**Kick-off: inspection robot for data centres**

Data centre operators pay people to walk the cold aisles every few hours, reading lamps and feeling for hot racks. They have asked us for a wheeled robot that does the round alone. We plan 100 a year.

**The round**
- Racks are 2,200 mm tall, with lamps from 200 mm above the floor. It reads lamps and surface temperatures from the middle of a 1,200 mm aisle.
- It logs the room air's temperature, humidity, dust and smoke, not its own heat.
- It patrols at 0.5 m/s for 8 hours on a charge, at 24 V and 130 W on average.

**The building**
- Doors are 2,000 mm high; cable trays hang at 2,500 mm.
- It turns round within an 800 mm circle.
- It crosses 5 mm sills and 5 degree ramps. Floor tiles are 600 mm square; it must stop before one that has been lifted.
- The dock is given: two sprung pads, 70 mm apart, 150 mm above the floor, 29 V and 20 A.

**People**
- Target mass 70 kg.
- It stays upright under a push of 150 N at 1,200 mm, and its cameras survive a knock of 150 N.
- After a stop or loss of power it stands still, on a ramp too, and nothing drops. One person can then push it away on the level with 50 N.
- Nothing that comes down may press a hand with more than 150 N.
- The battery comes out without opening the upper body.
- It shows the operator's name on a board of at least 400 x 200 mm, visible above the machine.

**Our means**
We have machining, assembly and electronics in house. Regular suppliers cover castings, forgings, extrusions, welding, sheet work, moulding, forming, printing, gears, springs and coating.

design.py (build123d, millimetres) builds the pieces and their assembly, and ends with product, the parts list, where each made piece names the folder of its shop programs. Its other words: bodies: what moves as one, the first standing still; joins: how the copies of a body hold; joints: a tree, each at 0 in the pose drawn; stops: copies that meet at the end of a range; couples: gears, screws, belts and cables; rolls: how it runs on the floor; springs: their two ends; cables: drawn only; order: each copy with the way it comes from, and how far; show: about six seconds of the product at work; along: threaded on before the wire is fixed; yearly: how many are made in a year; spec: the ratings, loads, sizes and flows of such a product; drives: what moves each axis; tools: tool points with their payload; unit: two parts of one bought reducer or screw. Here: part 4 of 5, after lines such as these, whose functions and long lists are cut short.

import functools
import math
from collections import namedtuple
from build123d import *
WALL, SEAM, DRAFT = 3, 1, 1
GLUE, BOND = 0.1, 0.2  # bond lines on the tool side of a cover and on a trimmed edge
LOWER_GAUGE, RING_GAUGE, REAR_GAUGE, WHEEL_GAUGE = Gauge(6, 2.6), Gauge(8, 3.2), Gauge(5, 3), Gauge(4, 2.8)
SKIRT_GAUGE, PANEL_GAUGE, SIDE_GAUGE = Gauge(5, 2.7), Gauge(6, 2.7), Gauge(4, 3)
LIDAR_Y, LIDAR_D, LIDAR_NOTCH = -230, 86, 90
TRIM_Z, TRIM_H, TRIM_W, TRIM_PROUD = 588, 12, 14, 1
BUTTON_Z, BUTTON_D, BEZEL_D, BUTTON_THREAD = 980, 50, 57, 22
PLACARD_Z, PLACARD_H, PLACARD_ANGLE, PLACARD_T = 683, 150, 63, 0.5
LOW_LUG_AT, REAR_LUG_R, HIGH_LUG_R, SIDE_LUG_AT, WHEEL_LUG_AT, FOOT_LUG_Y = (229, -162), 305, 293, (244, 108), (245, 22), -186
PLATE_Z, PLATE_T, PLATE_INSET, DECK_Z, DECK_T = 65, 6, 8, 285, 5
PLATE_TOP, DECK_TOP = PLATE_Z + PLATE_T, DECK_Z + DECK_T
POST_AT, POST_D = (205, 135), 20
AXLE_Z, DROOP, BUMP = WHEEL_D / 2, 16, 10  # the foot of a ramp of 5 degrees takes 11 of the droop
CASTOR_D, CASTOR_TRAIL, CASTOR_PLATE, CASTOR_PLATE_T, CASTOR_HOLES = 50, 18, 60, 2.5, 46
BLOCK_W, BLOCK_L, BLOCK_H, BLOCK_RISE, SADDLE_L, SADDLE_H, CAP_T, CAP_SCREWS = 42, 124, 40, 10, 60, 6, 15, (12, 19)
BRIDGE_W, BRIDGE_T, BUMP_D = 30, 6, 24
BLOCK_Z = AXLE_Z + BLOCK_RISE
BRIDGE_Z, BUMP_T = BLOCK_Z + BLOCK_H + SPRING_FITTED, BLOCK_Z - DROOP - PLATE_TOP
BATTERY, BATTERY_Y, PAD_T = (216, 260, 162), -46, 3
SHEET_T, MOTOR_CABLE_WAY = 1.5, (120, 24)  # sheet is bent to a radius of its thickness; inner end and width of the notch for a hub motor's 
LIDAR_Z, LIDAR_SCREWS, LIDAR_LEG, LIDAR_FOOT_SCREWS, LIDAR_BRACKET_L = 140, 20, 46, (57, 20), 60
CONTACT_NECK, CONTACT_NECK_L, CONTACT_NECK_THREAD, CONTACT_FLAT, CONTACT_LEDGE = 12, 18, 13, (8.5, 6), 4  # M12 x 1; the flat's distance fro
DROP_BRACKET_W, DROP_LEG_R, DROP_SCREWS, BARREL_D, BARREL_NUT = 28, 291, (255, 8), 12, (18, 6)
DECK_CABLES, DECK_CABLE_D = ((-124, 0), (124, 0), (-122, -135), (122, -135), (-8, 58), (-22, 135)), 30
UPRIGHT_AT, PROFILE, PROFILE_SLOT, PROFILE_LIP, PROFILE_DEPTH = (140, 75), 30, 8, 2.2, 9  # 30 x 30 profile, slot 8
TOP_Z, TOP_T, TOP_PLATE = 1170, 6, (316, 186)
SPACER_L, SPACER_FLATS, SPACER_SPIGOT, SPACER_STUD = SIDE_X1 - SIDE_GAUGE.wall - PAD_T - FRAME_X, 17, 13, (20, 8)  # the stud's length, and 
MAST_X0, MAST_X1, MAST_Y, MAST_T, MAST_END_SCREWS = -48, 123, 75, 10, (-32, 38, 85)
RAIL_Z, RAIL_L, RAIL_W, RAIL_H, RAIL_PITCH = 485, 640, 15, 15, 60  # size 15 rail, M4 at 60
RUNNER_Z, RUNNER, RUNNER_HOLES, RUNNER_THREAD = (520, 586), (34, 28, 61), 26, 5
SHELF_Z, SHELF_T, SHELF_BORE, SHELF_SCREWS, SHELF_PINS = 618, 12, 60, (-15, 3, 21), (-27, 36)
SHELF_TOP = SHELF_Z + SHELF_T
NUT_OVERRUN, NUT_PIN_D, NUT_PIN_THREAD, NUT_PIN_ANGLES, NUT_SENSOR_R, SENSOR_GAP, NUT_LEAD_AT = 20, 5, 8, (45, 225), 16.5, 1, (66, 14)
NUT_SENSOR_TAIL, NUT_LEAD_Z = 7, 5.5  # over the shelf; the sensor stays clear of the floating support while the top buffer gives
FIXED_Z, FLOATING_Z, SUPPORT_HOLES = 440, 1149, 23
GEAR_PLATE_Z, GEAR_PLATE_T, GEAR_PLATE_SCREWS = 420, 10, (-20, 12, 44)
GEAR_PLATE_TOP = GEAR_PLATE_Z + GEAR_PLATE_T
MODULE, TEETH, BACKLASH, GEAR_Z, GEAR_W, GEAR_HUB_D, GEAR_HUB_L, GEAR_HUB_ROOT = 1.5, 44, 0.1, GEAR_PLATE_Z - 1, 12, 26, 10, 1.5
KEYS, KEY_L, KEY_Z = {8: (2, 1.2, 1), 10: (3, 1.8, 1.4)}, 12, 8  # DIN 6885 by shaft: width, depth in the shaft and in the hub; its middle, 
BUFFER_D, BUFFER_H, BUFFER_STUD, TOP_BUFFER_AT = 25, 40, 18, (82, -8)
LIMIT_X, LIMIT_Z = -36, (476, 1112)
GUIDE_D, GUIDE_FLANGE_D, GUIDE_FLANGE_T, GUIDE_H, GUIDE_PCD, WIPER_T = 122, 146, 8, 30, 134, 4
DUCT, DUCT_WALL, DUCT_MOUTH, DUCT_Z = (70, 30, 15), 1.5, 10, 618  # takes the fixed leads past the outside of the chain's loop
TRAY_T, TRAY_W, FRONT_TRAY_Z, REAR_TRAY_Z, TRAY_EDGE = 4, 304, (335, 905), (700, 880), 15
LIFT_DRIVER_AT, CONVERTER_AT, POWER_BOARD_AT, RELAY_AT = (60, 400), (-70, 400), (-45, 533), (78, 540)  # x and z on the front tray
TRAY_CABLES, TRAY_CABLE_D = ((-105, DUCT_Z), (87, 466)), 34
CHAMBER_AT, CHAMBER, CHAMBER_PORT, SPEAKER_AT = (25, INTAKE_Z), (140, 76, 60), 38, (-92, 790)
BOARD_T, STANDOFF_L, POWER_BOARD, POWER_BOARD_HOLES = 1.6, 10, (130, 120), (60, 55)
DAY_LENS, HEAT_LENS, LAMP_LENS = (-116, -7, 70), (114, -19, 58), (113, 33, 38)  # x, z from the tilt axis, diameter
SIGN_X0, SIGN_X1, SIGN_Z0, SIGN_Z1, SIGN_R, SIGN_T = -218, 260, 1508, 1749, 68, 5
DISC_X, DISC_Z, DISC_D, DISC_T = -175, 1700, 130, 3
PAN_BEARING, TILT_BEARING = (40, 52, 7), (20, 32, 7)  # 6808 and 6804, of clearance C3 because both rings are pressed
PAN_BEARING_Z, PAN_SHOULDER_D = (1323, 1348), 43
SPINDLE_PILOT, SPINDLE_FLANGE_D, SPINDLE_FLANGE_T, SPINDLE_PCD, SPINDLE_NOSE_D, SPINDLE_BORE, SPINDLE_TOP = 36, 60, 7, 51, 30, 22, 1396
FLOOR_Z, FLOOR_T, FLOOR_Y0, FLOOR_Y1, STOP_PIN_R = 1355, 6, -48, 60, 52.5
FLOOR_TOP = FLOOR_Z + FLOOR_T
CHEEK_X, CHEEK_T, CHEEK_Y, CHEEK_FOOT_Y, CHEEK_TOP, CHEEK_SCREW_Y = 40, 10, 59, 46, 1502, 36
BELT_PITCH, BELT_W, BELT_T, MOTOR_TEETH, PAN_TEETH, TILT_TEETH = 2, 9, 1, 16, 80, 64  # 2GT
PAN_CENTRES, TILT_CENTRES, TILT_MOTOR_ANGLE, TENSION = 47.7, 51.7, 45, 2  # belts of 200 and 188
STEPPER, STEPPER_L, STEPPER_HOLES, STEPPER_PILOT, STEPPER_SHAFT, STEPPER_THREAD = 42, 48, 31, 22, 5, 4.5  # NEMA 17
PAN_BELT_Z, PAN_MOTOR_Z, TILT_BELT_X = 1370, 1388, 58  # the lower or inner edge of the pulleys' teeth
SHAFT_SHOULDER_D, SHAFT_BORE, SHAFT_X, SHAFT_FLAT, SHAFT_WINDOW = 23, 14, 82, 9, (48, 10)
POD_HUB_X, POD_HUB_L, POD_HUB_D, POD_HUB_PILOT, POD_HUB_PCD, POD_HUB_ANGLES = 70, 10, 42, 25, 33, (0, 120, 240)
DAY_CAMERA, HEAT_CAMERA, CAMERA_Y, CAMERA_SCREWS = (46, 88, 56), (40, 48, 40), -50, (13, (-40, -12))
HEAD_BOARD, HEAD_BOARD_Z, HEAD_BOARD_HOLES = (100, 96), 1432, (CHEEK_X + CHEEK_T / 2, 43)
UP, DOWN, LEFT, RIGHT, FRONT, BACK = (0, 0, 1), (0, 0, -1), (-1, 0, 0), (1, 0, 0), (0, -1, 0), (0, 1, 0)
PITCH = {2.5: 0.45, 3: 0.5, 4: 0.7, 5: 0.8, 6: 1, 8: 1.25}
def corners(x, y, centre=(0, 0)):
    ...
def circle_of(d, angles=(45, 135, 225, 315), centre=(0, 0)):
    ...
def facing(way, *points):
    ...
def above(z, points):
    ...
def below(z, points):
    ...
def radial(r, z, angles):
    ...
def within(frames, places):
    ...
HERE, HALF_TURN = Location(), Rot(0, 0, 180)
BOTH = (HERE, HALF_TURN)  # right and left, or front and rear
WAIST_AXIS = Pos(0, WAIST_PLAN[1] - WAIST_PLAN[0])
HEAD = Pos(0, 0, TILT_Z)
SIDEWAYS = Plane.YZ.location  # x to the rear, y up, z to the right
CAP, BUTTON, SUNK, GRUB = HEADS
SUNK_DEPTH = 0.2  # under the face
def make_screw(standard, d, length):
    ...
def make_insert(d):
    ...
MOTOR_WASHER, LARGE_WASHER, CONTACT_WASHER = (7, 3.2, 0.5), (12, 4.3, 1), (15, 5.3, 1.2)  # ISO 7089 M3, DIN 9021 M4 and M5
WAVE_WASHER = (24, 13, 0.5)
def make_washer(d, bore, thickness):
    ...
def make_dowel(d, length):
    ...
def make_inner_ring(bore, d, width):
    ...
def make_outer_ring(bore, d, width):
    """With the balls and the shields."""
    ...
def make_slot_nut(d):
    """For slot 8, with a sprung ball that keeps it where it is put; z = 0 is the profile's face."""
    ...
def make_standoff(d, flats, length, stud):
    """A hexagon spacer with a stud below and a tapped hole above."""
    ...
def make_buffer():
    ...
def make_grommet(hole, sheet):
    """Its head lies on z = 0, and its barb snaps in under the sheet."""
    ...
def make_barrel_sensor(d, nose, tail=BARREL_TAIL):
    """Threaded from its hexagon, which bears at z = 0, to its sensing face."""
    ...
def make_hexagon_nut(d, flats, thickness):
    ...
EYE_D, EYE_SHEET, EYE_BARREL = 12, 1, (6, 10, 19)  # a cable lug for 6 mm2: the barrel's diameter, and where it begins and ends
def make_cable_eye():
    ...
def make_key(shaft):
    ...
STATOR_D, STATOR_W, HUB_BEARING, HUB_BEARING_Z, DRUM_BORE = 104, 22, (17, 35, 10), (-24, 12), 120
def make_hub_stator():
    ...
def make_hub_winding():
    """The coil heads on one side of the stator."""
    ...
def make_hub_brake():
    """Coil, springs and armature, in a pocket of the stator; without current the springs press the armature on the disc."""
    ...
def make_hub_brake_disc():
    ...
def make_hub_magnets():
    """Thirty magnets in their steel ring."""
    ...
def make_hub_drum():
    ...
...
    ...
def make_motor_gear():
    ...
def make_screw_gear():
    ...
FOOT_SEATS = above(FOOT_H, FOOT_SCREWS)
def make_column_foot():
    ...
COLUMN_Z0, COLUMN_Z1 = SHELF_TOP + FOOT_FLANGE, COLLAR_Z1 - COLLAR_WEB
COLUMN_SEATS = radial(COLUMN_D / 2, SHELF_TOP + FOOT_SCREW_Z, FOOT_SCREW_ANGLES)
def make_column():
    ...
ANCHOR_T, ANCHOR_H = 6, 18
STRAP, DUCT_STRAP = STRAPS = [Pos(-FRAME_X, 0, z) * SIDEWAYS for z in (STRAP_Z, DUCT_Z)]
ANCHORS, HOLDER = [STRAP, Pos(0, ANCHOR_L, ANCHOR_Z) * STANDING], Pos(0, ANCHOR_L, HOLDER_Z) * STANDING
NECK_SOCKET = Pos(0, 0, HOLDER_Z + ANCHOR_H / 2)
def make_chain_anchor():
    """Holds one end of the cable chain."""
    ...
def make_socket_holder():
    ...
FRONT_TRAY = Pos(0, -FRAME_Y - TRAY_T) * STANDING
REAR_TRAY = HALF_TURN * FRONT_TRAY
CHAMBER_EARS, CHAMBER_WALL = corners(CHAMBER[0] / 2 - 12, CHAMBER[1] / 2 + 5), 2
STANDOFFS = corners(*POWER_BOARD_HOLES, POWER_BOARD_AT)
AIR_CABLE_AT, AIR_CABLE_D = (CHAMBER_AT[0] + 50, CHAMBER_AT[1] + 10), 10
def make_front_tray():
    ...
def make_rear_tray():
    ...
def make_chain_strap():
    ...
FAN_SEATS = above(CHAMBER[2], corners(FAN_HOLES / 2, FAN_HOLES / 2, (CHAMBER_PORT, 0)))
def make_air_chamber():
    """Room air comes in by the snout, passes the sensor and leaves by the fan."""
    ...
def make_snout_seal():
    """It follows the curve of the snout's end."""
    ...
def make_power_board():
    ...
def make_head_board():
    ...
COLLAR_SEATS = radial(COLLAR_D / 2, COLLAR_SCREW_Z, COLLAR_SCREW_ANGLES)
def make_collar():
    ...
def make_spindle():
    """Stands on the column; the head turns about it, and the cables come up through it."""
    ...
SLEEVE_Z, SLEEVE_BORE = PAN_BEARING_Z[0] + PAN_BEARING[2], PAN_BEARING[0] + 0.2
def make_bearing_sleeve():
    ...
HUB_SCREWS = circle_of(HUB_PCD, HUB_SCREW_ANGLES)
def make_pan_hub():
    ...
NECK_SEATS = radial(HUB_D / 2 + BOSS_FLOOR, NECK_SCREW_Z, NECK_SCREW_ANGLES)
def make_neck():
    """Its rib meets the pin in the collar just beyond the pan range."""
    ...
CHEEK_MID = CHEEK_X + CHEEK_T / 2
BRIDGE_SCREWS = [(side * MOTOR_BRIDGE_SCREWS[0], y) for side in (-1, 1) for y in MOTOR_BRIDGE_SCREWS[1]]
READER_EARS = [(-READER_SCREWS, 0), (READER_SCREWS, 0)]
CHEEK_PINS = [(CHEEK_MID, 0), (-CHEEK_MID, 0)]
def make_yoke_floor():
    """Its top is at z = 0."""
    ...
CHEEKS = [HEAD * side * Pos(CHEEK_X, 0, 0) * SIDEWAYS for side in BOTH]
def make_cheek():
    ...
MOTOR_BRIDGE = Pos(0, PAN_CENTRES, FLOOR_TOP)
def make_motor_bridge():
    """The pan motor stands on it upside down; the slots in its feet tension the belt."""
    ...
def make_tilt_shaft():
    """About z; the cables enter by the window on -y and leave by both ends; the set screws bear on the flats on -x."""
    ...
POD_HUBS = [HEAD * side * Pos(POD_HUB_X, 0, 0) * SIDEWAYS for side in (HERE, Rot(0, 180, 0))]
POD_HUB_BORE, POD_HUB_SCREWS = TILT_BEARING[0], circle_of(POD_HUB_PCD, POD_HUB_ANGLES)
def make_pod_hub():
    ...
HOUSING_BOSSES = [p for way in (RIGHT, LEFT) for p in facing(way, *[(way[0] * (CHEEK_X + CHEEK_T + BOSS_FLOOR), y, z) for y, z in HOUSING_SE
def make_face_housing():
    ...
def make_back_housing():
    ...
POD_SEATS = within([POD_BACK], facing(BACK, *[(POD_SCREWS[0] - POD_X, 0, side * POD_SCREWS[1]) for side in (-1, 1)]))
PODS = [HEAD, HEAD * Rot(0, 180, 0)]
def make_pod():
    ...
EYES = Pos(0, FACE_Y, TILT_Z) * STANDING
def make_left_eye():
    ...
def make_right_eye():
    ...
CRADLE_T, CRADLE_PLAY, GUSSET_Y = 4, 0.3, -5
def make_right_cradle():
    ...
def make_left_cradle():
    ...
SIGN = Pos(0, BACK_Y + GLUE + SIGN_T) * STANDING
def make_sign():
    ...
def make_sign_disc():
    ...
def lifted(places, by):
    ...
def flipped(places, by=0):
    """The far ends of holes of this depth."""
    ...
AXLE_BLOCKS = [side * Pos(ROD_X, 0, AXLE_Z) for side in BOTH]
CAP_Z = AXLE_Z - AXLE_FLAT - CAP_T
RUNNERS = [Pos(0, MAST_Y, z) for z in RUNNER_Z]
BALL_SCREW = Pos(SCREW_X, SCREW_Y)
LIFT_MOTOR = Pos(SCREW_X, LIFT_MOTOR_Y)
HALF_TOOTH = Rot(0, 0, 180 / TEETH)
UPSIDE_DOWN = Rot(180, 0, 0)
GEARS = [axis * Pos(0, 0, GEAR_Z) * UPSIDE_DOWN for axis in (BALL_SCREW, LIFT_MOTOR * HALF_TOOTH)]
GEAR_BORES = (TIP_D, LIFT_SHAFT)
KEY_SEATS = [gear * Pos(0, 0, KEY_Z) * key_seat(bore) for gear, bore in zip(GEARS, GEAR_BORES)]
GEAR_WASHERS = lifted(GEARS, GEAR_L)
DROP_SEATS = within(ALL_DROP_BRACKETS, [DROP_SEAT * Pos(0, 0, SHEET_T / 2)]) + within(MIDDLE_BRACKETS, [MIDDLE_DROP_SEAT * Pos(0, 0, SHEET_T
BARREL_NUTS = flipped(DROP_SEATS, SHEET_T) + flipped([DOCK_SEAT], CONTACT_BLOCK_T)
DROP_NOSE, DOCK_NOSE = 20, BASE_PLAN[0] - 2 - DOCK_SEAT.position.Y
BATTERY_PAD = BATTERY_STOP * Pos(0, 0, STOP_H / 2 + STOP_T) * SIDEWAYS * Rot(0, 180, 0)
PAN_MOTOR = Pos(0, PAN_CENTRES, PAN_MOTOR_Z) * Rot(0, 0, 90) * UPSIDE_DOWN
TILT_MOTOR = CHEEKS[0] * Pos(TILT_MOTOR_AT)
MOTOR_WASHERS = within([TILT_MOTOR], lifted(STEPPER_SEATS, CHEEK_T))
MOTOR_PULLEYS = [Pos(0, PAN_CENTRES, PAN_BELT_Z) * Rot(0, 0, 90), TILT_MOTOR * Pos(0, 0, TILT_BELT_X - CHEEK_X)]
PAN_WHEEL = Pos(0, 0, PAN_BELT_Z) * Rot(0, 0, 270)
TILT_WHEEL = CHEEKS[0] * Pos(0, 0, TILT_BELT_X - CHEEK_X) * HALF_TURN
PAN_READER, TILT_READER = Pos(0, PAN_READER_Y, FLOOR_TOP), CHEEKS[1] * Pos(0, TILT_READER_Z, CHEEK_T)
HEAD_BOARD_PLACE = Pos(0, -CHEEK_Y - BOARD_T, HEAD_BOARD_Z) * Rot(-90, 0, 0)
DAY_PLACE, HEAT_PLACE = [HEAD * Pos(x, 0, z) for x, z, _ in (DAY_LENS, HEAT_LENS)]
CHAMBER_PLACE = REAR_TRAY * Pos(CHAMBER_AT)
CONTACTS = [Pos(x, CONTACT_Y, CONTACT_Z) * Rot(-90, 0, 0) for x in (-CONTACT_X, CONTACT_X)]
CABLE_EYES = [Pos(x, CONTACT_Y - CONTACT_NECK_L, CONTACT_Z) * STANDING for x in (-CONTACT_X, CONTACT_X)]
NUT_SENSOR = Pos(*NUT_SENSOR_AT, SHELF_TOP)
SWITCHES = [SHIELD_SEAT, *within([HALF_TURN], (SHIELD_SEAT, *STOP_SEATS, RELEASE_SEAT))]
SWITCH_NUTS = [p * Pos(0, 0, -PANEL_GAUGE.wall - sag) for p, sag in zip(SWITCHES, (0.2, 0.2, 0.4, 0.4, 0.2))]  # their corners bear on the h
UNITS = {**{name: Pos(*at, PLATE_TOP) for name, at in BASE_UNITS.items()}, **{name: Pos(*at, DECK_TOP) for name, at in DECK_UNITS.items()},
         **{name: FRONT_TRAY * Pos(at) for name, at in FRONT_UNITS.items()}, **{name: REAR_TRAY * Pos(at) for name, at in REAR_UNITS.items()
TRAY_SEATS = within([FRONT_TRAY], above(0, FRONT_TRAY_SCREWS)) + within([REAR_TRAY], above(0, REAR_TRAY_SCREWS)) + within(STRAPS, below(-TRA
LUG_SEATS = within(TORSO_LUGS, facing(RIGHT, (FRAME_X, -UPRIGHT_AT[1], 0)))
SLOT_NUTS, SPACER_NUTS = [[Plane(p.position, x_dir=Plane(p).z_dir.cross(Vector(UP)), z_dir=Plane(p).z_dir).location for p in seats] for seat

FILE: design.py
REAR_SCREWS = within([HALF_TURN], REAR_COVER_SEATS)

BASE_INSERTS = REAR_LOW_SEATS + HIGH_SEATS + lifted(REAR_SCREWS, -REAR_GAUGE.wall - PAD_T)
HIGH_WASHERS = lifted(HIGH_SEATS, DECK_T) + above(DECK_TOP + FOOT_LUG_T, [(0, FOOT_LUG_Y), (0, -FOOT_LUG_Y)])
LUG_WASHERS = HIGH_WASHERS + LOW_SEATS
COVER_PADS = flipped(within(BOTH, SIDE_SCREWS), SIDE_GAUGE.wall) + flipped(REAR_SCREWS, REAR_GAUGE.wall)
SMALL_INSERTS = lifted(within(PODS, POD_SEATS), -WALL) + within([CHAMBER_PLACE], FAN_SEATS)

# Each set of grommets: the sheet that takes them, hole, thickness and places
GROMMETS = {
    "Wall grommet": ("Slot wall-1", SLOT_WALL_CABLE_D, SHEET_T, within([SLOT_WALL], SLOT_WALL_WAYS)),
    "Deck grommet": ("Deck-1", DECK_CABLE_D, DECK_T, above(DECK_TOP, DECK_CABLES)),
    "Tray grommet": ("Front tray-1", TRAY_CABLE_D, TRAY_T, within([FRONT_TRAY], above(0, TRAY_CABLES))),
    "Air grommet": ("Rear tray-1", AIR_CABLE_D, TRAY_T, within([REAR_TRAY], above(0, [AIR_CABLE_AT]))),
}

# Each set of screws: standard, thread, length, and the seats of the heads. Screws and lock nuts go in with medium thread locker; those next to ABS have a dry nylon patch instead
SCREWS = {
    "Castor screw": (BUTTON, 6, 8, lifted(CASTOR_SEATS, CASTOR_PLATE_T)),
    "Post screw": (SUNK, 6, 20, lifted(POST_SEATS, -SUNK_DEPTH)),
    "Rod screw": (CAP, 6, 20, below(PLATE_Z, RODS)),
    "Bridge screw": (CAP, 6, 20, [p for k in (0, 1) for p in below(BRIDGE_Z, MID_POSTS[k:k + 1]) + above(BRIDGE_Z + BRIDGE_T, RODS[2 * k:2 * k + 2])]),
    "Cap screw": (CAP, 6, 25, within(AXLE_BLOCKS, below(CAP_Z - AXLE_Z, corners(*CAP_SCREWS)))),
    "Bracket screw": (BUTTON, 5, 8, BRACKET_FEET),
    "Battery stop screw": (BUTTON, 5, 10, BATTERY_STOP_SEATS),
    "Drop bracket screw": (BUTTON, 4, 6, DROP_BRACKET_SEATS),
    "Lidar screw": (CAP, 3, 8, within([Pos(0, LIDAR_Y)], below(LIDAR_Z - SHEET_T, corners(LIDAR_SCREWS, LIDAR_SCREWS)))),
    "Contact screw": (CAP, 5, 16, lifted(CABLE_EYES, EYE_SHEET + CONTACT_WASHER[2]) + above(PLATE_TOP + CONTACT_BLOCK_T, CONTACT_FEET)),
    "Deck screw": (CAP, 6, 20, above(DECK_TOP, corners(*POST_AT) + MID_POSTS)),
    "Upright screw": (CAP, 8, 25, below(DECK_Z, corners(*UPRIGHT_AT)) + above(TOP_TOP, corners(*UPRIGHT_AT))),
    "Mast screw": (CAP, 6, 16, below(DECK_Z, MAST_ENDS) + above(TOP_TOP, MAST_ENDS)),
    "Rail screw": (CAP, 4, 16, facing(FRONT, *[(0, MAST_Y - RAIL_SEAT, z) for z in RAIL_HOLES])),
    "Support screw": (CAP, 6, 40, SUPPORT_SEATS),
    "Gear plate screw": (CAP, 5, 20, facing(BACK, *[(x, MAST_Y + MAST_T, GEAR_PLATE_MID) for x in GEAR_PLATE_SCREWS])),
    "Lift motor screw": (CAP, 4, 12, above(GEAR_PLATE_TOP + LIFT_MOTOR_FLANGE, LIFT_MOTOR_SCREWS)),
    "Gear set screw": (GRUB, 4, 6, [gear * radial(bore / 2 - KEYS[bore][1] + KEYS[bore][0] + 6, GEAR_HUB_L / 2, (0,))[0] for gear, bore in zip(GEARS, GEAR_BORES)]),
    "Gear end screw": (CAP, 4, 8, lifted(GEAR_WASHERS, LARGE_WASHER[2])),
    "Runner screw": (CAP, 4, 14, within([CARRIAGE], RUNNER_SCREWS)),
    "Shelf screw": (CAP, 5, 16, above(SHELF_TOP - SHELF_SUNK, SHELF_SEATS)),
    "Gusset screw": (CAP, 5, 20, within([CARRIAGE], below(0, GUSSET_SCREWS))),
    "Foot screw": (CAP, 5, 35, within([Pos(0, 0, SHELF_TOP)], FOOT_SEATS)),
    "Column screw": (BUTTON, 4, 10, COLUMN_SEATS),
    "Guide screw": (CAP, 4, 14, within([Pos(0, 0, TOP_Z)], GUIDE_HOLES.places)),
    "Anchor screw": (CAP, 4, 12, within([*ANCHORS, HOLDER], above(ANCHOR_T, ANCHOR_EARS))),
    "Duct screw": (BUTTON, 4, 6, within([DUCT_STRAP], above(DUCT_WALL, ANCHOR_EARS))),
    "Unit screw": (CAP, 4, 8, [place * p for name, place in UNITS.items() for p in above(EAR_T, ears(name))] + within([CHAMBER_PLACE], above(EAR_T, CHAMBER_EARS))),
    "Tray screw": (BUTTON, 4, 10, TRAY_SEATS),
    "Fan screw": (CAP, 3, 14, within([CHAMBER_PLACE], lifted(FAN_SEATS, FAN_T))),
    "Power board screw": (CAP, 3, 6, within([FRONT_TRAY], above(STANDOFF_L + BOARD_T, STANDOFFS))),
    "Collar screw": (SUNK, 4, 14, lifted(COLLAR_SEATS, -SUNK_DEPTH)),
    "Spindle screw": (CAP, 4, 12, below(COLUMN_Z1, circle_of(SPINDLE_PCD))),
    "Yoke screw": (CAP, 4, 12, above(FLOOR_TOP, HUB_SCREWS) + below(FLOOR_Z, corners(CHEEK_MID, CHEEK_SCREW_Y))),
    "Neck screw": (CAP, 3, 10, NECK_SEATS),
    "Pan motor screw": (CAP, 3, 5, within([PAN_MOTOR], lifted(STEPPER_SEATS, SHEET_T))),
    "Motor bridge screw": (CAP, 3, 8, above(FLOOR_TOP + SHEET_T, BRIDGE_SCREWS)),
    "Tilt motor screw": (CAP, 3, 14, lifted(MOTOR_WASHERS, MOTOR_WASHER[2])),
    "Motor set screw": (GRUB, 3, 5, within(MOTOR_PULLEYS, radial(STEPPER_SHAFT / 2 - FLAT + 5, GRUB_Z, (0,)))),
    "Pulley set screw": (GRUB, 3, 6, [wheel * radial(r + 6, GRUB_Z, (0,))[0] for wheel, r in ((PAN_WHEEL, SPINDLE_NOSE_D / 2), (TILT_WHEEL, SHAFT_FLAT))]),
    "Hub set screw": (GRUB, 4, 10, within(POD_HUBS, radial(SHAFT_FLAT + 10, POD_HUB_L / 2, (180,)))),
    "Reader screw": (CAP, 3, 8, within((PAN_READER, TILT_READER), above(READER_T, READER_EARS))),
    "Head board screw": (CAP, 3, 8, within([HEAD_BOARD_PLACE], below(0, corners(*HEAD_BOARD_HOLES)))),
    "Housing screw": (CAP, 3, 12, within([HEAD], HOUSING_BOSSES)),
    "Cradle screw": (CAP, 3, 10, within(POD_HUBS, above(POD_HUB_L + WALL, POD_HUB_SCREWS))),
    "Camera screw": (CAP, 3, 8, lifted(within([HEAT_PLACE], camera_seats(HEAT_CAMERA)) + within([DAY_PLACE], camera_seats(DAY_CAMERA)), CRADLE_T)),
    "Pod screw": (BUTTON, 3, 8, within(PODS, POD_SEATS)),
    "Low lug screw": (CAP, 4, 25, lifted(LOW_SEATS, LARGE_WASHER[2])),
    "Rear lug screw": (CAP, 4, 12, lifted(REAR_LOW_SEATS, PLATE_T)),
    "High lug screw": (CAP, 4, 12, lifted(HIGH_WASHERS, LARGE_WASHER[2])),
    "Spacer stud": (GRUB, 6, SPACER_STUD[0], lifted(LUG_SEATS, SPACER_STUD[0] - SPACER_STUD[1])),
    "Rear cover screw": (BUTTON, 4, 12, REAR_SCREWS),
    "Side cover screw": (BUTTON, 4, 12, within(BOTH, SIDE_SCREWS)),
}


def screws(name):
    *size, seats = SCREWS[name]
    return [seat * make_screw(*size) for seat in seats]


def grommets(name):
    _, *size, places = GROMMETS[name]
    return [place * make_grommet(*size) for place in places]


if __name__ == "__main__":
    assembly = Compound(children=[
        HERE * make_base_plate(),  # Base plate-1
        *[p * make_castor_plate() for p in CASTORS],  # Castor plate
        *[p * make_castor_fork() for p in CASTORS],  # Castor fork
        *[p * CASTOR_AXLE * make_castor_wheel() for p in CASTORS],  # Castor wheel
        *[p * make_corner_post() for p in above(PLATE_TOP, corners(*POST_AT))],  # Corner post
        *[p * make_hub_stator() for p in WHEELS],  # Hub stator
        *[p * make_hub_winding() for p in within(WHEELS, (Pos(0, 0, STATOR_W / 2), UPSIDE_DOWN * Pos(0, 0, STATOR_W / 2)))],  # Hub winding
        *[p * make_hub_brake() for p in WHEELS],  # Hub brake
        *[p * make_hub_brake_disc() for p in WHEELS],  # Hub brake disc
        *[p * make_hub_bearing() for p in within(WHEELS, [Pos(0, 0, z) for z in HUB_BEARING_Z])],  # Hub bearing
        *[p * make_hub_magnets() for p in WHEELS],  # Hub magnets
        *[p * make_hub_drum() for p in WHEELS],  # Hub drum
        *[p * make_hub_cover() for p in WHEELS],  # Hub cover
        *[p * make_tyre() for p in WHEELS],  # Tyre
        *[p * make_axle_block() for p in AXLE_BLOCKS],  # Axle block
        *[p * make_axle_cap() for p in above(CAP_Z, MID_POSTS)],  # Axle cap
        *[p * make_bush() for p in above(BLOCK_Z, RODS)],  # Bush
        *[p * make_guide_rod() for p in above(PLATE_TOP, RODS)],  # Guide rod
        *[p * make_bump_ring() for p in above(PLATE_TOP, RODS)],  # Bump ring
        *[p * make_spring() for p in above(BLOCK_Z + BLOCK_H, RODS)],  # Spring
        *[p * make_spring_bridge() for p in above(BRIDGE_Z, MID_POSTS)],  # Spring bridge
        *[p * make_mid_post() for p in above(BRIDGE_Z + BRIDGE_T, MID_POSTS)],  # Mid post
        Pos(0, BATTERY_Y, PLATE_TOP) * make_battery(),  # Battery-1
        GUARD * make_battery_guard(),  # Battery guard-1
        BATTERY_PAD * make_battery_pad(),  # Battery pad-1
        SLOT_WALL * make_slot_wall(),  # Slot wall-1
        BATTERY_STOP * make_battery_stop(),  # Battery stop-1
        LIDAR_BRACKET * make_lidar_bracket(),  # Lidar bracket-1
        Pos(0, LIDAR_Y, LIDAR_Z) * make_lidar(),  # Lidar-1
        HERE * make_contact_block(),  # Contact block-1
        *[p * make_contact() for p in CONTACTS],  # Charging contact
        *[p * make_washer(*WAVE_WASHER) for p in CONTACT_SEATS],  # Wave washer
        *[p * make_hexagon_nut(CONTACT_NECK, *BARREL_NUT) for p in lifted(CONTACT_SEATS, WAVE_WASHER[2])],  # Contact nut
        *[p * make_cable_eye() for p in CABLE_EYES],  # Cable eye
        *[p * make_washer(*CONTACT_WASHER) for p in lifted(CABLE_EYES, EYE_SHEET)],  # Contact washer
        DOCK_SEAT * make_barrel_sensor(BARREL_D, DOCK_NOSE),  # Dock sensor-1
        *[p * make_drop_bracket() for p in ALL_DROP_BRACKETS],  # Drop bracket
        *[p * make_middle_bracket() for p in MIDDLE_BRACKETS],  # Middle bracket
        *[p * make_barrel_sensor(BARREL_D, DROP_NOSE) for p in DROP_SEATS],  # Drop sensor
        *[p * make_hexagon_nut(BARREL_D, *BARREL_NUT) for p in BARREL_NUTS],  # Sensor nut
        UNITS["Fuse holder"] * make_case("Fuse holder"),  # Fuse holder-1
        UNITS["Logic fuse"] * make_case("Logic fuse"),  # Logic fuse-1
        UNITS["Charge fuse"] * make_case("Charge fuse"),  # Charge fuse-1
        UNITS["Charge diode"] * make_case("Charge diode"),  # Charge diode-1
        HERE * make_deck(),  # Deck-1
        UNITS["Wheel driver"] * make_case("Wheel driver"),  # Wheel driver-1
        UNITS["Inertial unit"] * make_case("Inertial unit"),  # Inertial unit-1
        UNITS["Contactor"] * make_case("Contactor"),  # Contactor-1
        UNITS["Second contactor"] * make_case("Second contactor"),  # Second contactor-1
        UNITS["Inrush limiter"] * make_case("Inrush limiter"),  # Inrush limiter-1
        UNITS["Lift fuse"] * make_case("Lift fuse"),  # Lift fuse-1
        UNITS["Release battery"] * make_case("Release battery"),  # Release battery-1
        UNITS["Brake relay"] * make_case("Brake relay"),  # Brake relay-1
        *[p * make_upright() for p in above(DECK_TOP, corners(*UPRIGHT_AT))],  # Upright
        *[p * make_slot_nut(4) for p in SLOT_NUTS],  # Slot nut
        *[p * make_slot_nut(6) for p in SPACER_NUTS],  # Spacer nut
        HERE * make_top_plate(),  # Top plate-1
        Pos(0, 0, TOP_Z) * make_guide_ring(),  # Guide ring-1
        Pos(0, 0, TOP_Z + GUIDE_H) * make_wiper(),  # Wiper-1
        MAST * make_mast(),  # Mast-1
        Pos(0, MAST_Y, RAIL_Z) * make_rail(),  # Rail-1
        *[p * make_runner() for p in RUNNERS],  # Runner
        FIXED_SUPPORT * make_support(25),  # Fixed support-1
        FIXED_SUPPORT * make_fixed_rings(),  # Fixed rings-1
        FIXED_SUPPORT * make_screw_lock_nut(),  # Screw lock nut-1
        FLOATING_SUPPORT * make_support(20),  # Floating support-1
        FLOATING_SUPPORT * make_floating_ring(),  # Floating ring-1
        BALL_SCREW * make_ball_screw(),  # Ball screw-1
        BALL_SCREW * Pos(0, 0, CLIP_Z) * make_circlip(),  # Circlip-1
        BALL_SCREW * Pos(0, 0, SHELF_Z - NUT_FLANGE_T) * make_ball_nut(),  # Ball nut-1
        *[p * make_nut_pin() for p in below(SHELF_Z, NUT_PINS)],  # Nut pin
        NUT_SENSOR * make_barrel_sensor(8, SHELF_T - SENSOR_GAP, NUT_SENSOR_TAIL),  # Nut sensor-1
        Pos(0, 0, GEAR_PLATE_TOP) * make_gear_plate(),  # Gear plate-1
        GEARS[0] * make_screw_gear(),  # Screw gear-1
        GEARS[1] * make_motor_gear(),  # Motor gear-1
        KEY_SEATS[0] * make_key(TIP_D),  # Screw key-1
        KEY_SEATS[1] * make_key(LIFT_SHAFT),  # Motor key-1
        *[p * make_washer(*LARGE_WASHER) for p in GEAR_WASHERS],  # Gear washer
        LIFT_MOTOR * Pos(0, 0, GEAR_PLATE_TOP) * UPSIDE_DOWN * make_lift_stator(),  # Lift stator-1
        LIFT_MOTOR * Pos(0, 0, GEAR_PLATE_TOP) * HALF_TOOTH * UPSIDE_DOWN * make_lift_rotor(),  # Lift rotor-1
        *[p * make_buffer() for p in above(GEAR_PLATE_TOP, [(0, CARRIAGE_MID)]) + below(TOP_Z, [TOP_BUFFER_AT])],  # Buffer
        *[p * make_barrel_sensor(8, MAST_T + RUNNER[1] - 1.5) for p in facing(BACK, *[(LIMIT_X, MAST_Y + MAST_T, z) for z in LIMIT_Z])],  # Limit sensor
        CARRIAGE * make_carriage_plate(),  # Carriage plate-1
        *[p * make_gusset() for p in GUSSETS],  # Gusset
        Pos(0, 0, SHELF_TOP) * make_shelf(),  # Shelf-1
        *[p * make_dowel(4, 20) for p in above(SHELF_TOP - 20, SHELF_PIN_SEATS)],  # Shelf pin
        Pos(0, 0, SHELF_TOP) * make_column_foot(),  # Column foot-1
        HERE * make_column(),  # Column-1
        *[p * make_chain_strap() for p in STRAPS],  # Chain strap
        DUCT_STRAP * make_cable_duct(),  # Cable duct-1
        HOLDER * make_socket_holder(),  # Socket holder-1
        NECK_SOCKET * make_neck_socket(),  # Neck socket-1
        flipped([NECK_SOCKET], ANCHOR_H)[0] * make_hexagon_nut(NECK_BARREL, 24, 4),  # Socket nut-1
        NECK_SOCKET * Pos(0, 0, NECK_FLANGE) * make_neck_plug(),  # Neck plug-1
        *[p * make_chain_anchor() for p in ANCHORS],  # Chain anchor
        FRONT_TRAY * make_front_tray(),  # Front tray-1
        UNITS["Lift driver"] * make_case("Lift driver"),  # Lift driver-1
        UNITS["Converter"] * make_case("Converter"),  # Converter-1
        UNITS["Safety relay"] * make_case("Safety relay"),  # Safety relay-1
        UNITS["Computer"] * make_case("Computer"),  # Computer-1
        UNITS["Network switch"] * make_case("Network switch"),  # Network switch-1
        UNITS["Router"] * make_case("Router"),  # Router-1
        *[p * make_standoff(3, 5, STANDOFF_L, 6) for p in within([FRONT_TRAY], above(0, STANDOFFS))],  # Standoff
        FRONT_TRAY * Pos(*POWER_BOARD_AT, STANDOFF_L) * make_power_board(),  # Power board-1
        REAR_TRAY * make_rear_tray(),  # Rear tray-1
        UNITS["Air sensor"] * make_case("Air sensor"),  # Air sensor-1
        UNITS["Speaker"] * make_case("Speaker"),  # Speaker-1
        CHAMBER_PLACE * make_air_chamber(),  # Air chamber-1
        CHAMBER_PLACE * make_snout_seal(),  # Snout seal-1
        CHAMBER_PLACE * Pos(CHAMBER_PORT, 0, CHAMBER[2]) * make_fan(),  # Fan-1
        HERE * make_collar(),  # Collar-1
        Pos(0, STOP_PIN_R, COLUMN_Z1) * make_dowel(4, 12),  # Stop pin-1
        HERE * make_spindle(),  # Spindle-1
        *[Pos(0, 0, z) * make_inner_ring(*PAN_BEARING) for z in PAN_BEARING_Z],  # Pan inner ring
        *[Pos(0, 0, z) * make_outer_ring(*PAN_BEARING) for z in PAN_BEARING_Z],  # Pan outer ring
        Pos(0, 0, SLEEVE_Z) * make_bearing_sleeve(),  # Bearing sleeve-1
        PAN_WHEEL * make_pulley(PAN_PULLEY),  # Pan pulley-1
        Pos(0, 0, PAN_NUT_Z) * make_pan_nut(),  # Pan nut-1
        Pos(0, 0, PAN_MAGNET_Z) * make_pan_magnet(),  # Pan magnet-1
        HERE * make_pan_hub(),  # Pan hub-1
        HERE * make_neck(),  # Neck-1
        Pos(0, 0, FLOOR_TOP) * make_yoke_floor(),  # Yoke floor-1
        *[p * make_dowel(4, 12) for p in above(FLOOR_Z, CHEEK_PINS)],  # Cheek pin
        *[p * make_cheek() for p in CHEEKS],  # Cheek
        MOTOR_BRIDGE * make_motor_bridge(),  # Motor bridge-1
        *[p * make_stepper_stator() for p in (PAN_MOTOR, TILT_MOTOR)],  # Head stator
        *[p * make_stepper_rotor() for p in (PAN_MOTOR, TILT_MOTOR)],  # Head rotor
        *[p * make_washer(*MOTOR_WASHER) for p in MOTOR_WASHERS],  # Motor washer
        *[p * make_pulley(MOTOR_PULLEY) for p in MOTOR_PULLEYS],  # Motor pulley

        Pos(0, 0, PAN_BELT_Z) * Rot(0, 0, 90) * make_belt(PAN_TEETH, PAN_CENTRES),  # Pan belt-1
        TILT_WHEEL * Rot(0, 0, 180 + TILT_MOTOR_ANGLE) * make_belt(TILT_TEETH, TILT_CENTRES),  # Tilt belt-1
        PAN_READER * make_reader(PAN_MAGNET_Z + PAN_MAGNET_T - FLOOR_TOP),  # Pan reader-1
        TILT_READER * make_reader(9),  # Tilt reader-1
        HEAD_BOARD_PLACE * make_head_board(),  # Head board-1
        HEAD * SIDEWAYS * make_tilt_shaft(),  # Tilt shaft-1
        *[p * make_inner_ring(*TILT_BEARING) for p in CHEEKS],  # Tilt inner ring
        *[p * make_outer_ring(*TILT_BEARING) for p in CHEEKS],  # Tilt outer ring
        TILT_WHEEL * make_pulley(TILT_PULLEY),  # Tilt pulley-1
        CHEEKS[1] * Pos(0, 0, CHEEK_T + 2) * make_tilt_magnet(),  # Tilt magnet-1
        *[p * make_pod_hub() for p in POD_HUBS],  # Pod hub
        HEAD * make_face_housing(),  # Face housing-1
        HEAD * make_back_housing(),  # Back housing-1
        HEAD * make_right_cradle(),  # Right cradle-1
        HEAD * make_left_cradle(),  # Left cradle-1
        HEAT_PLACE * make_camera(HEAT_CAMERA, 32),  # Thermal camera-1
        DAY_PLACE * make_camera(DAY_CAMERA, 44),  # Day camera-1
        *[p * make_pod() for p in PODS],  # Pod
        EYES * make_right_eye(),  # Right eye-1
        EYES * make_left_eye(),  # Left eye-1
        EYES * Pos(*HEAT_LENS[:2]) * make_window(HEAT_LENS[2]),  # Thermal window-1
        EYES * Pos(*DAY_LENS[:2]) * make_window(DAY_LENS[2]),  # Day window-1
        EYES * Pos(*LAMP_LENS[:2]) * make_lamp(),  # Lamp-1
        SIGN * make_sign(),  # Sign-1
        SIGN * Pos(DISC_X, DISC_Z, SIGN_T + GLUE) * make_sign_disc(),  # Sign disc-1
        HERE * make_lower_cover(),  # Lower cover-1
        HERE * make_base_ring(),  # Base ring-1
        HALF_TURN * make_rear_base_cover(),  # Rear base cover-1
        *[p * make_wheel_cover() for p in BOTH],  # Wheel cover
        *[p * make_sonar() for p in within(BOTH, SONARS)],  # Sonar
        *[p * make_skirt() for p in BOTH],  # Skirt
        *[p * Pos(0, 0, TRIM_Z + BOND) * make_trim() for p in BOTH],  # Trim
        HERE * make_front_panel(),  # Front panel-1
        HALF_TURN * make_rear_panel(),  # Rear panel-1
        *[p * make_side_cover() for p in BOTH],  # Side cover
        WAIST_AXIS * Pos(0, 0, PLACARD_Z) * make_placard(),  # Placard-1
        SWITCHES[0] * make_switch_body(BEZEL_D, BUTTON_D + 1),  # Button body-1
        SWITCHES[0] * make_button_cap(),  # Button cap-1
        SWITCHES[0] * make_button_clip(),  # Button clip-1
        SWITCHES[1] * make_switch_body(30, 20),  # Main switch-1
        SWITCHES[1] * make_key_knob(),  # Main switch knob-1
        *[p * make_switch_body(30, 20) for p in SWITCHES[2:4]],  # Stop button
        *[p * make_stop_cap() for p in SWITCHES[2:4]],  # Stop cap
        SWITCHES[4] * make_switch_body(30, 20),  # Release switch-1
        SWITCHES[4] * make_key_knob(),  # Release knob-1
        *[p * make_switch_nut() for p in SWITCH_NUTS],  # Switch nut
        *[p * make_low_lug() for p in LOW_LUGS],  # Low lug
        *[p * make_rear_low_lug() for p in REAR_LOW_LUGS],  # Rear low lug
        *[p * make_side_lug() for p in SIDE_LUGS],  # Side lug
        *[p * make_high_lug() for p in HIGH_LUGS[:2]],  # High lug
        *[p * make_rear_high_lug() for p in HIGH_LUGS[2:]],  # Rear high lug
        *[p * make_wheel_lug() for p in BOTH],  # Wheel lug
        *[p * make_foot_lug() for p in BOTH],  # Foot lug
        *[p * make_torso_lug() for p in TORSO_LUGS],  # Torso lug
        *[p * make_low_lug_bed() for p in LOW_LUGS],  # Low lug bed
        *[p * make_side_lug_bed() for p in SIDE_LUGS],  # Side lug bed
        *[p * make_high_lug_bed() for p in HIGH_LUGS[:2]],  # High lug bed
        *[p * make_wheel_lug_bed() for p in BOTH],  # Wheel lug bed
        *[p * make_foot_lug_bed() for p in BOTH],  # Foot lug bed
        *[p * make_torso_lug_bed() for p in TORSO_LUGS],  # Torso lug bed
        *[p * make_insert(4) for p in BASE_INSERTS],  # Lug insert
        *[p * make_insert(3) for p in SMALL_INSERTS],  # Small insert
        *[p * make_washer(*LARGE_WASHER) for p in LUG_WASHERS],  # Lug washer
        *[p * make_spacer() for p in LUG_SEATS],  # Spacer
        *[p * make_cover_pad() for p in COVER_PADS],  # Cover pad
        *grommets("Wall grommet"),  # Wall grommet
        *grommets("Deck grommet"),  # Deck grommet
        *grommets("Tray grommet"),  # Tray grommet
        *grommets("Air grommet"),  # Air grommet
        *screws("Castor screw"),  # Castor screw
        *screws("Post screw"),  # Post screw
        *screws("Rod screw"),  # Rod screw
        *screws("Bridge screw"),  # Bridge screw
        *screws("Cap screw"),  # Cap screw
        *screws("Bracket screw"),  # Bracket screw
        *screws("Battery stop screw"),  # Battery stop screw
        *screws("Drop bracket screw"),  # Drop bracket screw
        *screws("Lidar screw"),  # Lidar screw
        *screws("Contact screw"),  # Contact screw
        *screws("Deck screw"),  # Deck screw
        *screws("Upright screw"),  # Upright screw
        *screws("Mast screw"),  # Mast screw
        *screws("Rail screw"),  # Rail screw
        *screws("Support screw"),  # Support screw
        *screws("Gear plate screw"),  # Gear plate screw
        *screws("Lift motor screw"),  # Lift motor screw
        *screws("Gear set screw"),  # Gear set screw
        *screws("Gear end screw"),  # Gear end screw
        *screws("Runner screw"),  # Runner screw
        *screws("Shelf screw"),  # Shelf screw
        *screws("Gusset screw"),  # Gusset screw
        *screws("Foot screw"),  # Foot screw
        *screws("Column screw"),  # Column screw
        *screws("Guide screw"),  # Guide screw
        *screws("Anchor screw"),  # Anchor screw
        *screws("Duct screw"),  # Duct screw
        *screws("Unit screw"),  # Unit screw
        *screws("Tray screw"),  # Tray screw
        *screws("Fan screw"),  # Fan screw
        *screws("Power board screw"),  # Power board screw
        *screws("Collar screw"),  # Collar screw
        *screws("Spindle screw"),  # Spindle screw
        *screws("Yoke screw"),  # Yoke screw
        *screws("Neck screw"),  # Neck screw
        *screws("Pan motor screw"),  # Pan motor screw
        *screws("Motor bridge screw"),  # Motor bridge screw
        *screws("Tilt motor screw"),  # Tilt motor screw
        *screws("Motor set screw"),  # Motor set screw
        *screws("Pulley set screw"),  # Pulley set screw
        *screws("Hub set screw"),  # Hub set screw
        *screws("Reader screw"),  # Reader screw
        *screws("Head board screw"),  # Head board screw
        *screws("Housing screw"),  # Housing screw
        *screws("Cradle screw"),  # Cradle screw
        *screws("Camera screw"),  # Camera screw
        *screws("Pod screw"),  # Pod screw
        *screws("Low lug screw"),  # Low lug screw
        *screws("Rear lug screw"),  # Rear lug screw
        *screws("High lug screw"),  # High lug screw
        *screws("Spacer stud"),  # Spacer stud
        *screws("Rear cover screw"),  # Rear cover screw
        *screws("Side cover screw"),  # Side cover screw
    ])


# ---------------------------------------------------------------- the product
BASE_GREY, PANEL_GREY, WHITE, BLACK = "#858781 paint", "#65676c paint", "#ecebe7 paint", "black plastic"
ALUMINIUM, STEEL, SHEET_STEEL = "aluminium 6061-T6", "mild steel S235", "steel DC01"


def made(material, finish, *names):
    return {name: {"folder": name.lower().replace(" ", "_"), "material": material, "finish": finish} for name in names}


def bought(what, finish, grams=None, material=None, *threads):
    given = {"bought": what, "finish": finish, "grams": grams, "material": material, "threads": list(threads)}
    return {word: value for word, value in given.items() if value}


def thread(d, start, end, pitch=None, male=False):
    return {"male": male, "d": d, "pitch": pitch or PITCH[d], "from": list(start), "to": list(end)}


def threads(d, depth, places):
    return [thread(d, p.position, (p * Pos(0, 0, -depth)).position) for p in places]


def along_z(d, z0, z1, pitch=None, male=False):
    return thread(d, (0, 0, z0), (0, 0, z1), pitch, male)


def pulley_piece(pulley, grams):
    return bought(f"2GT pulley, {pulley.teeth} teeth, bore {pulley.bore}", "aluminium", grams, ALUMINIUM, *threads(3, (pulley.hub_d - pulley.bore) / 2, radial(pulley.hub_d / 2, GRUB_Z, (0,))))


HUB_MOTOR = "servo hub motor 6.5 inch, 24 V 200 W, 5 N m, with encoder and 6 N m power-off brake"
CASTOR, BALL_SCREW_SET = "swivel castor 50 with polyurethane tread, 50 kg", "ball screw SFU1610 x 770 with nut"
FIXED_UNIT, FLOATING_UNIT = "BK12 support with paired angular contact bearings", "BF12 support with floating ball bearing"
PAN_BALL_BEARING, TILT_BALL_BEARING = "ball bearing 6808-2Z C3, 40 x 52 x 7", "ball bearing 6804-2Z C3, 20 x 32 x 7"
LIFT_STEPPER, HEAD_STEPPER = "closed-loop stepper motor NEMA 23, 2 N m 4 A, keyed shaft, with 24 V power-off brake", "stepper motor NEMA 17 x 48, 0.55 N m 1.2 A"
CALL_BUTTON, MAIN_SWITCH, STOP_BUTTON = "lit push button 50 mm, 24 V", "rotary main switch 22 mm, 24 V 15 A", "emergency stop button 22 mm, two break contacts, 24 V 2 A"
CONTACTOR, NECK_CONNECTOR = "DC contactor 50 A with mirror contact, coil 24 V 3 W", "M23, keyed, for 24 V 8 A, CAN and two Ethernet links"
RELEASE_SWITCH = "rotary selector switch 22 mm, one make and two break contacts, 24 V 3 A"
SWITCH_THREAD = along_z(BUTTON_THREAD, 0, -18, 1, True)

PIECES = {
    **made("ABS", BASE_GREY, "Lower cover", "Base ring", "Rear base cover", "Wheel cover"),
    **made("ABS", PANEL_GREY, "Front panel", "Rear panel"),
    **made("ABS", WHITE, "Skirt", "Side cover"),
    **made("acrylic", "#d07a28 plastic", "Trim"),
    **made("ABS", "#1dbf98 plastic", "Sign"),
    **made("acrylic", "white plastic", "Sign disc"),
    **made("acrylic", "#121418 plastic", "Left eye", "Right eye"),
    **made("ABS", "#dddbe2 plastic", "Placard"),
    **made("PA12", WHITE, "Neck", "Face housing", "Back housing"),
    **made("PA12", "white plastic", "Left cradle", "Right cradle"),
    **made("PC-ABS", "#ecebe7 plastic", "Pod"),
    **made("ABS", "light grey plastic", "Torso lug"),
    **made("PA12", "light grey plastic", "Low lug", "Side lug", "High lug", "Rear low lug", "Rear high lug", "Wheel lug", "Foot lug", "Contact block", "Chain anchor", "Socket holder", "Air chamber"),
    **made(STEEL, "dark grey paint", "Base plate"),
    **made(STEEL, "zinc steel", "Axle cap", "Spring bridge"),
    **made(SHEET_STEEL, "zinc steel", "Battery stop", "Lidar bracket", "Drop bracket", "Middle bracket", "Motor bridge"),
    **made("aluminium 5052-H32", "black paint", "Slot wall"),
    **made("aluminium 5052-H32", "aluminium", "Battery guard", "Deck", "Top plate", "Front tray", "Rear tray", "Chain strap"),
    **made(ALUMINIUM, "aluminium", "Corner post", "Mid post", "Axle block", "Mast", "Carriage plate", "Gusset", "Shelf", "Gear plate", "Column foot", "Pan hub", "Bearing sleeve", "Yoke floor", "Cheek", "Pod hub", "Spacer"),
    **made(ALUMINIUM, WHITE, "Column", "Collar"),
    **made("aluminium 6063-T6", "aluminium", "Upright"),
    **made("aluminium 7075-T6", "aluminium", "Spindle"),
    **made("steel C45", "blackened steel", "Screw gear", "Motor gear", "Tilt shaft"),
    **made("stainless steel 303", "stainless steel", "Guide rod"),
    **made("spring steel", "blackened steel", "Spring"),
    **made("brass C360", "nickel", "Charging contact"),
    **made("PA6", BLACK, "Guide ring"),
    **made("rubber", "black rubber", "Bump ring", "Cover pad"),
    **made("foam", "black foam", "Battery pad"),
    **made("felt", "grey felt", "Wiper"),
    **made("FR4", "green plastic", "Power board", "Head board"),
    "Hub stator": bought(HUB_MOTOR, "steel", 1330), "Hub winding": bought(HUB_MOTOR, "copper", 90), "Hub bearing": bought(HUB_MOTOR, "steel", 40),
    "Hub magnets": bought(HUB_MOTOR, "nickel", 480), "Hub drum": bought(HUB_MOTOR, "aluminium", 560), "Hub cover": bought(HUB_MOTOR, "aluminium", 190),
    "Hub brake": bought(HUB_MOTOR, "blackened steel", 300), "Hub brake disc": bought(HUB_MOTOR, "steel", 50), "Tyre": bought(HUB_MOTOR, "black rubber", 400, "rubber"),
    "Castor plate": bought(CASTOR, "zinc steel", 120), "Castor fork": bought(CASTOR, "zinc steel", 90), "Castor wheel": bought(CASTOR, "dark grey plastic", 45, "PA6"),
    "Bush": bought("sintered bronze bush 12 x 16 x 40", "bronze", 25, "sintered bronze"),
    "Battery": bought("LiFePO4 battery 24 V 50 Ah, 60 A, with handle, protection board, thermistor and a charge gauge on CAN", "#27405f plastic", 11500),
    "Lidar": bought("planar lidar 25 m, 24 V 4 W, Ethernet", BLACK, 280, None, *threads(3, 8, below(0, corners(LIDAR_SCREWS, LIDAR_SCREWS)))),
    "Sonar": bought("ultrasonic range sensor 14 mm, 5 V, RS-485", BLACK, 8, "ABS"),
    "Drop sensor": bought("laser distance sensor M12 with switching output, 24 V, to 500 mm", "nickel", 25, None, along_z(BARREL_D, 0, -DROP_NOSE, 1, True)),
    "Dock sensor": bought("two-eyed infrared receiver M12 for the dock's beacon, 5 V", "nickel", 30, None, along_z(BARREL_D, 0, -DOCK_NOSE, 1, True)),
    "Sensor nut": bought("ISO4035 M12x1", "nickel"),
    "Limit sensor": bought("inductive limit sensor M8, 24 V, 3 mm on all metals", "nickel", 18, None, along_z(8, 0, -36, 1, True)),
    "Nut sensor": bought("inductive sensor M8, 18 long, flush, with side outlet, 24 V, 2 mm", "nickel", 12, None, along_z(8, 0, SENSOR_GAP - SHELF_T, 1, True)),
    "Nut pin": bought(f"shoulder screw {NUT_PIN_D} x {NUT_PIN_L}, M4", "steel", 7, None, along_z(4, 0, -NUT_PIN_THREAD, male=True)),
    "Contact nut": bought("ISO4035 M12x1", "brass"), "Wave washer": bought("DIN137 M12", "stainless steel"), "Cable eye": bought("crimp cable lug 6 mm2, M5, tinned", "nickel", 3, "copper"),
    "Release battery": bought("standby pack 24 V 0.8 Ah NiMH, with trickle charger, thermistor and 3 A fuse", "#27405f plastic", 320),
    "Brake relay": bought("relay module 24 V, four changeover contacts 5 A, with suppressors", "#3a6ea5 plastic", 60),
    "Fuse holder": bought("MIDI fuse 40 A in its holder", BLACK, 70), "Charge fuse": bought("MIDI fuse 30 A in its holder", BLACK, 70),
    "Logic fuse": bought("blade fuse 7.5 A 32 V in its holder", BLACK, 20), "Lift fuse": bought("blade fuse 7.5 A 32 V in its holder", BLACK, 20),
    "Charge diode": bought("ideal diode module 60 V 50 A, with a status output", "black paint", 40),
    "Wheel driver": bought("two-channel servo driver 24 V, 15 A and 30 A peak a channel, two brake outputs, CAN", "black paint", 420),
    "Inertial unit": bought("inertial measuring unit 5 V, USB", "#b03a2e paint", 45),
    "Contactor": bought(CONTACTOR, BLACK, 150), "Second contactor": bought(CONTACTOR, BLACK, 150),
    "Inrush limiter": bought("DC inrush limiter 24 V 50 A, precharge resistor with timed bypass", "aluminium", 80),
    "Lift driver": bought("closed-loop stepper driver 24 V 5 A, CAN", "black paint", 230),
    "Converter": bought("DC converter 24 V to 12 V 10 A", "aluminium", 280),
    "Safety relay": bought("two-channel safety relay 24 V 6 A, manual reset, with feedback loop", "yellow plastic", 200),
    "Computer": bought("fanless vision computer 12 V 40 W", "dark grey paint", 1300),
    "Network switch": bought("Ethernet switch, 5 ports, 12 V 3 W", "dark grey paint", 220),
    "Router": bought("Wi-Fi and 5G router 12 V 6 W with antennas", "black paint", 220),
    "Air sensor": bought("dust, smoke, temperature and humidity sensor 5 V", "#3a6ea5 plastic", 50),
    "Speaker": bought("speaker and microphone unit 5 V 3 W, USB", BLACK, 70),
    "Fan": bought("fan 40 x 10, 24 V 1 W", BLACK, 14), "Snout seal": bought("self-adhesive foam ring 54 x 30 x 5", "black foam", 1, "foam"),
    "Slot nut": bought("slot nut M4 with spring ball, for slot 8", "zinc steel", 9, None, along_z(4, -0.4, -7.5)),
    "Spacer nut": bought("slot nut M6 with spring ball, for slot 8", "zinc steel", 8, None, along_z(6, -0.4, -7.5)),
    "Cable duct": bought("open cable duct 30 x 15, 70 long", "grey plastic", 10, "PVC"),
    "Neck socket": bought(f"panel socket {NECK_CONNECTOR}", "nickel", 50, None, along_z(NECK_BARREL, 0, -NECK_TAIL, 1.5, True), along_z(NECK_THREAD, NECK_FLANGE, NECK_FLANGE + 10, 1, True)),
    "Neck plug": bought(f"cable plug {NECK_CONNECTOR}", "nickel", 65, None, along_z(NECK_THREAD, 0, 10, 1)), "Socket nut": bought("panel nut M20 x 1.5", "nickel", 6, None, along_z(NECK_BARREL, 0, 4, 1.5)),
    "Standoff": bought("hexagon spacer M3 x 10, male and female", "brass", 2, None, along_z(3, 0, -6, male=True), along_z(3, STANDOFF_L, STANDOFF_L - 6)),
    "Rail": bought("linear guide rail HGR15 x 640", "steel", 920), "Runner": bought("linear ball guide block HGH15CA", "steel", 180, None, *threads(4, RUNNER_THREAD, RUNNER_SEATS)),
    "Ball screw": bought(BALL_SCREW_SET, "steel", 1080, None, along_z(JOURNAL_D, GEAR_Z, FIXED_Z + 2, 1, True), along_z(4, TIP_Z, TIP_Z + END_THREAD)), "Ball nut": bought(BALL_SCREW_SET, "steel", 230),
    "Fixed support": bought(FIXED_UNIT, "blackened steel", 380), "Fixed rings": bought(FIXED_UNIT, "steel", 30),
    "Screw lock nut": bought("lock nut M12 x 1", "blackened steel", 12, None, along_z(JOURNAL_D, 0, -LOCK_NUT_T, 1)),
    "Floating support": bought(FLOATING_UNIT, "blackened steel", 290), "Floating ring": bought(FLOATING_UNIT, "steel", 15),
    "Circlip": {**bought("circlip DIN 471, 10 x 1", "blackened steel", 0.4, "spring steel"), "flexible": True},
    "Lift stator": bought(LIFT_STEPPER, "black paint", 1490), "Lift rotor": bought(LIFT_STEPPER, "steel", 160, None, along_z(4, LIFT_SHAFT_L, LIFT_SHAFT_L - END_THREAD)),
    "Screw key": bought("parallel key DIN 6885 A, 3 x 3 x 12", "steel", 0.8), "Motor key": bought("parallel key DIN 6885 A, 2 x 2 x 12", "steel", 0.4),
    "Buffer": bought("rubber buffer 25 x 40, M6, 70 Shore A", "black rubber", 30, "rubber", along_z(6, 0, -BUFFER_STUD, male=True)),
    "Head stator": bought(HEAD_STEPPER, "black paint", 285, None, *threads(3, STEPPER_THREAD, STEPPER_SEATS)), "Head rotor": bought(HEAD_STEPPER, "steel", 75),
    "Motor pulley": pulley_piece(MOTOR_PULLEY, 4), "Pan pulley": pulley_piece(PAN_PULLEY, 60), "Tilt pulley": pulley_piece(TILT_PULLEY, 32),
    "Pan belt": bought("timing belt 200-2GT-9", "black rubber", 3, "rubber"), "Tilt belt": bought("timing belt 188-2GT-9", "black rubber", 3, "rubber"),
    "Pan inner ring": bought(PAN_BALL_BEARING, "steel", 13), "Pan outer ring": bought(PAN_BALL_BEARING, "steel", 20),
    "Tilt inner ring": bought(TILT_BALL_BEARING, "steel", 7), "Tilt outer ring": bought(TILT_BALL_BEARING, "steel", 11),
    "Pan nut": bought("lock nut KM6, M30 x 1.5", "steel", 45, None, along_z(SPINDLE_NOSE_D, 0, PAN_NUT_T, 1.5)),
    "Pan magnet": bought("encoder magnet ring 56 on a steel hub, bore 30", "dark grey plastic", 45), "Tilt magnet": bought("encoder magnet ring 34 x 20", "dark grey plastic", 14),
    "Pan reader": bought("14-bit absolute magnetic encoder head, tall, 5 V", BLACK, 6), "Tilt reader": bought("14-bit absolute magnetic encoder head, low, 5 V", BLACK, 4),
    "Stop pin": bought("ISO2338 4x12", "steel"), "Cheek pin": bought("ISO2338 4x12", "steel"), "Shelf pin": bought("ISO2338 4x20", "steel"),
    "Day camera": bought("zoom camera 1920 x 1080, 12 V 5 W, Ethernet", "black paint", 290, None, *threads(3, 6, camera_seats(DAY_CAMERA))),
    "Thermal camera": bought("thermal camera 256 x 192, 12 V 2 W, Ethernet", "black paint", 120, None, *threads(3, 6, camera_seats(HEAT_CAMERA))),
    "Day window": bought("coated glass window 70 x 3", "#26324c plastic", 28, "glass"), "Thermal window": bought("germanium window 58 x 3", "#241c28 plastic", 42, "glass"),
    "Lamp": bought("LED lamp module 38 mm, 12 V 3 W", "#4c566a plastic", 25),
    "Button body": bought(CALL_BUTTON, "#2b2c30 plastic", 35, None, SWITCH_THREAD), "Button cap": bought(CALL_BUTTON, "#e6de35 plastic", 10), "Button clip": bought(CALL_BUTTON, "#cfd0c8 plastic", 1),
    "Main switch": bought(MAIN_SWITCH, "chrome", 60, None, SWITCH_THREAD), "Main switch knob": bought(MAIN_SWITCH, BLACK, 5),
    "Stop button": bought(STOP_BUTTON, "yellow plastic", 35, None, SWITCH_THREAD), "Stop cap": bought(STOP_BUTTON, "red plastic", 12),
    "Release switch": bought(RELEASE_SWITCH, "chrome", 45, None, SWITCH_THREAD), "Release knob": bought(RELEASE_SWITCH, "#2f62ad plastic", 5),
    "Switch nut": bought("panel nut M22 x 1", BLACK, 2, None, along_z(BUTTON_THREAD, 0, -4, 1)),
    "Motor washer": bought("ISO7089 M3", "zinc steel"), "Contact washer": bought("large washer DIN 9021, 5.3 x 15", "brass", 1.5),
    **dict.fromkeys(("Gear washer", "Lug washer"), bought("large washer DIN 9021, 4.3 x 12", "zinc steel", 0.8)),
    **{f"{kind} lug bed": bought("elastic polyurethane adhesive, gap-filling", "grey rubber", None, "rubber") for kind in ("Low", "Side", "High", "Wheel", "Foot", "Torso")},
    "Lug insert": bought("INSERT M4x6", "brass"), "Small insert": bought("INSERT M3x4", "brass"),
    **{name: bought(f"snap-in cable grommet for a {hole} hole in {sheet} sheet", "black rubber", None, "rubber") for name, (_, hole, sheet, _) in GROMMETS.items()},
    **{name: bought(f"{standard} M{d}x{length}", "blackened steel" if standard != BUTTON else "stainless steel") for name, (standard, d, length, _) in SCREWS.items()},
}
PIECES["Charging contact"]["threads"] = [along_z(CONTACT_NECK, -CONTACT_NECK_L, CONTACT_NECK_THREAD - CONTACT_NECK_L, 1, True)]
PIECES["Spindle"]["threads"] = [along_z(SPINDLE_NOSE_D, PAN_NUT_Z - 2, SPINDLE_TOP, 1.5, True)]


def some(name, *numbers):
    """Copies by their numbers; of a set of screws all, if none is given."""
    return [f"{name}-{n}" for n in numbers or range(1, len(SCREWS[name][3]) + 1)]


def span(first, last):
    return range(first, last + 1)


def one(*names, n=1):
    return [f"{name}-{n}" for name in names]


def pair(name, n):
    return some(name, 2 * n - 1, 2 * n)


SIDES = {"right": 1, "left": 2}
HUB_FIXED = lambda n: one("Hub stator", "Hub brake", n=n) + pair("Hub winding", n)
HUB_TURNING = lambda n: one("Hub drum", "Hub magnets", "Hub cover", "Hub brake disc", "Tyre", n=n) + pair("Hub bearing", n)
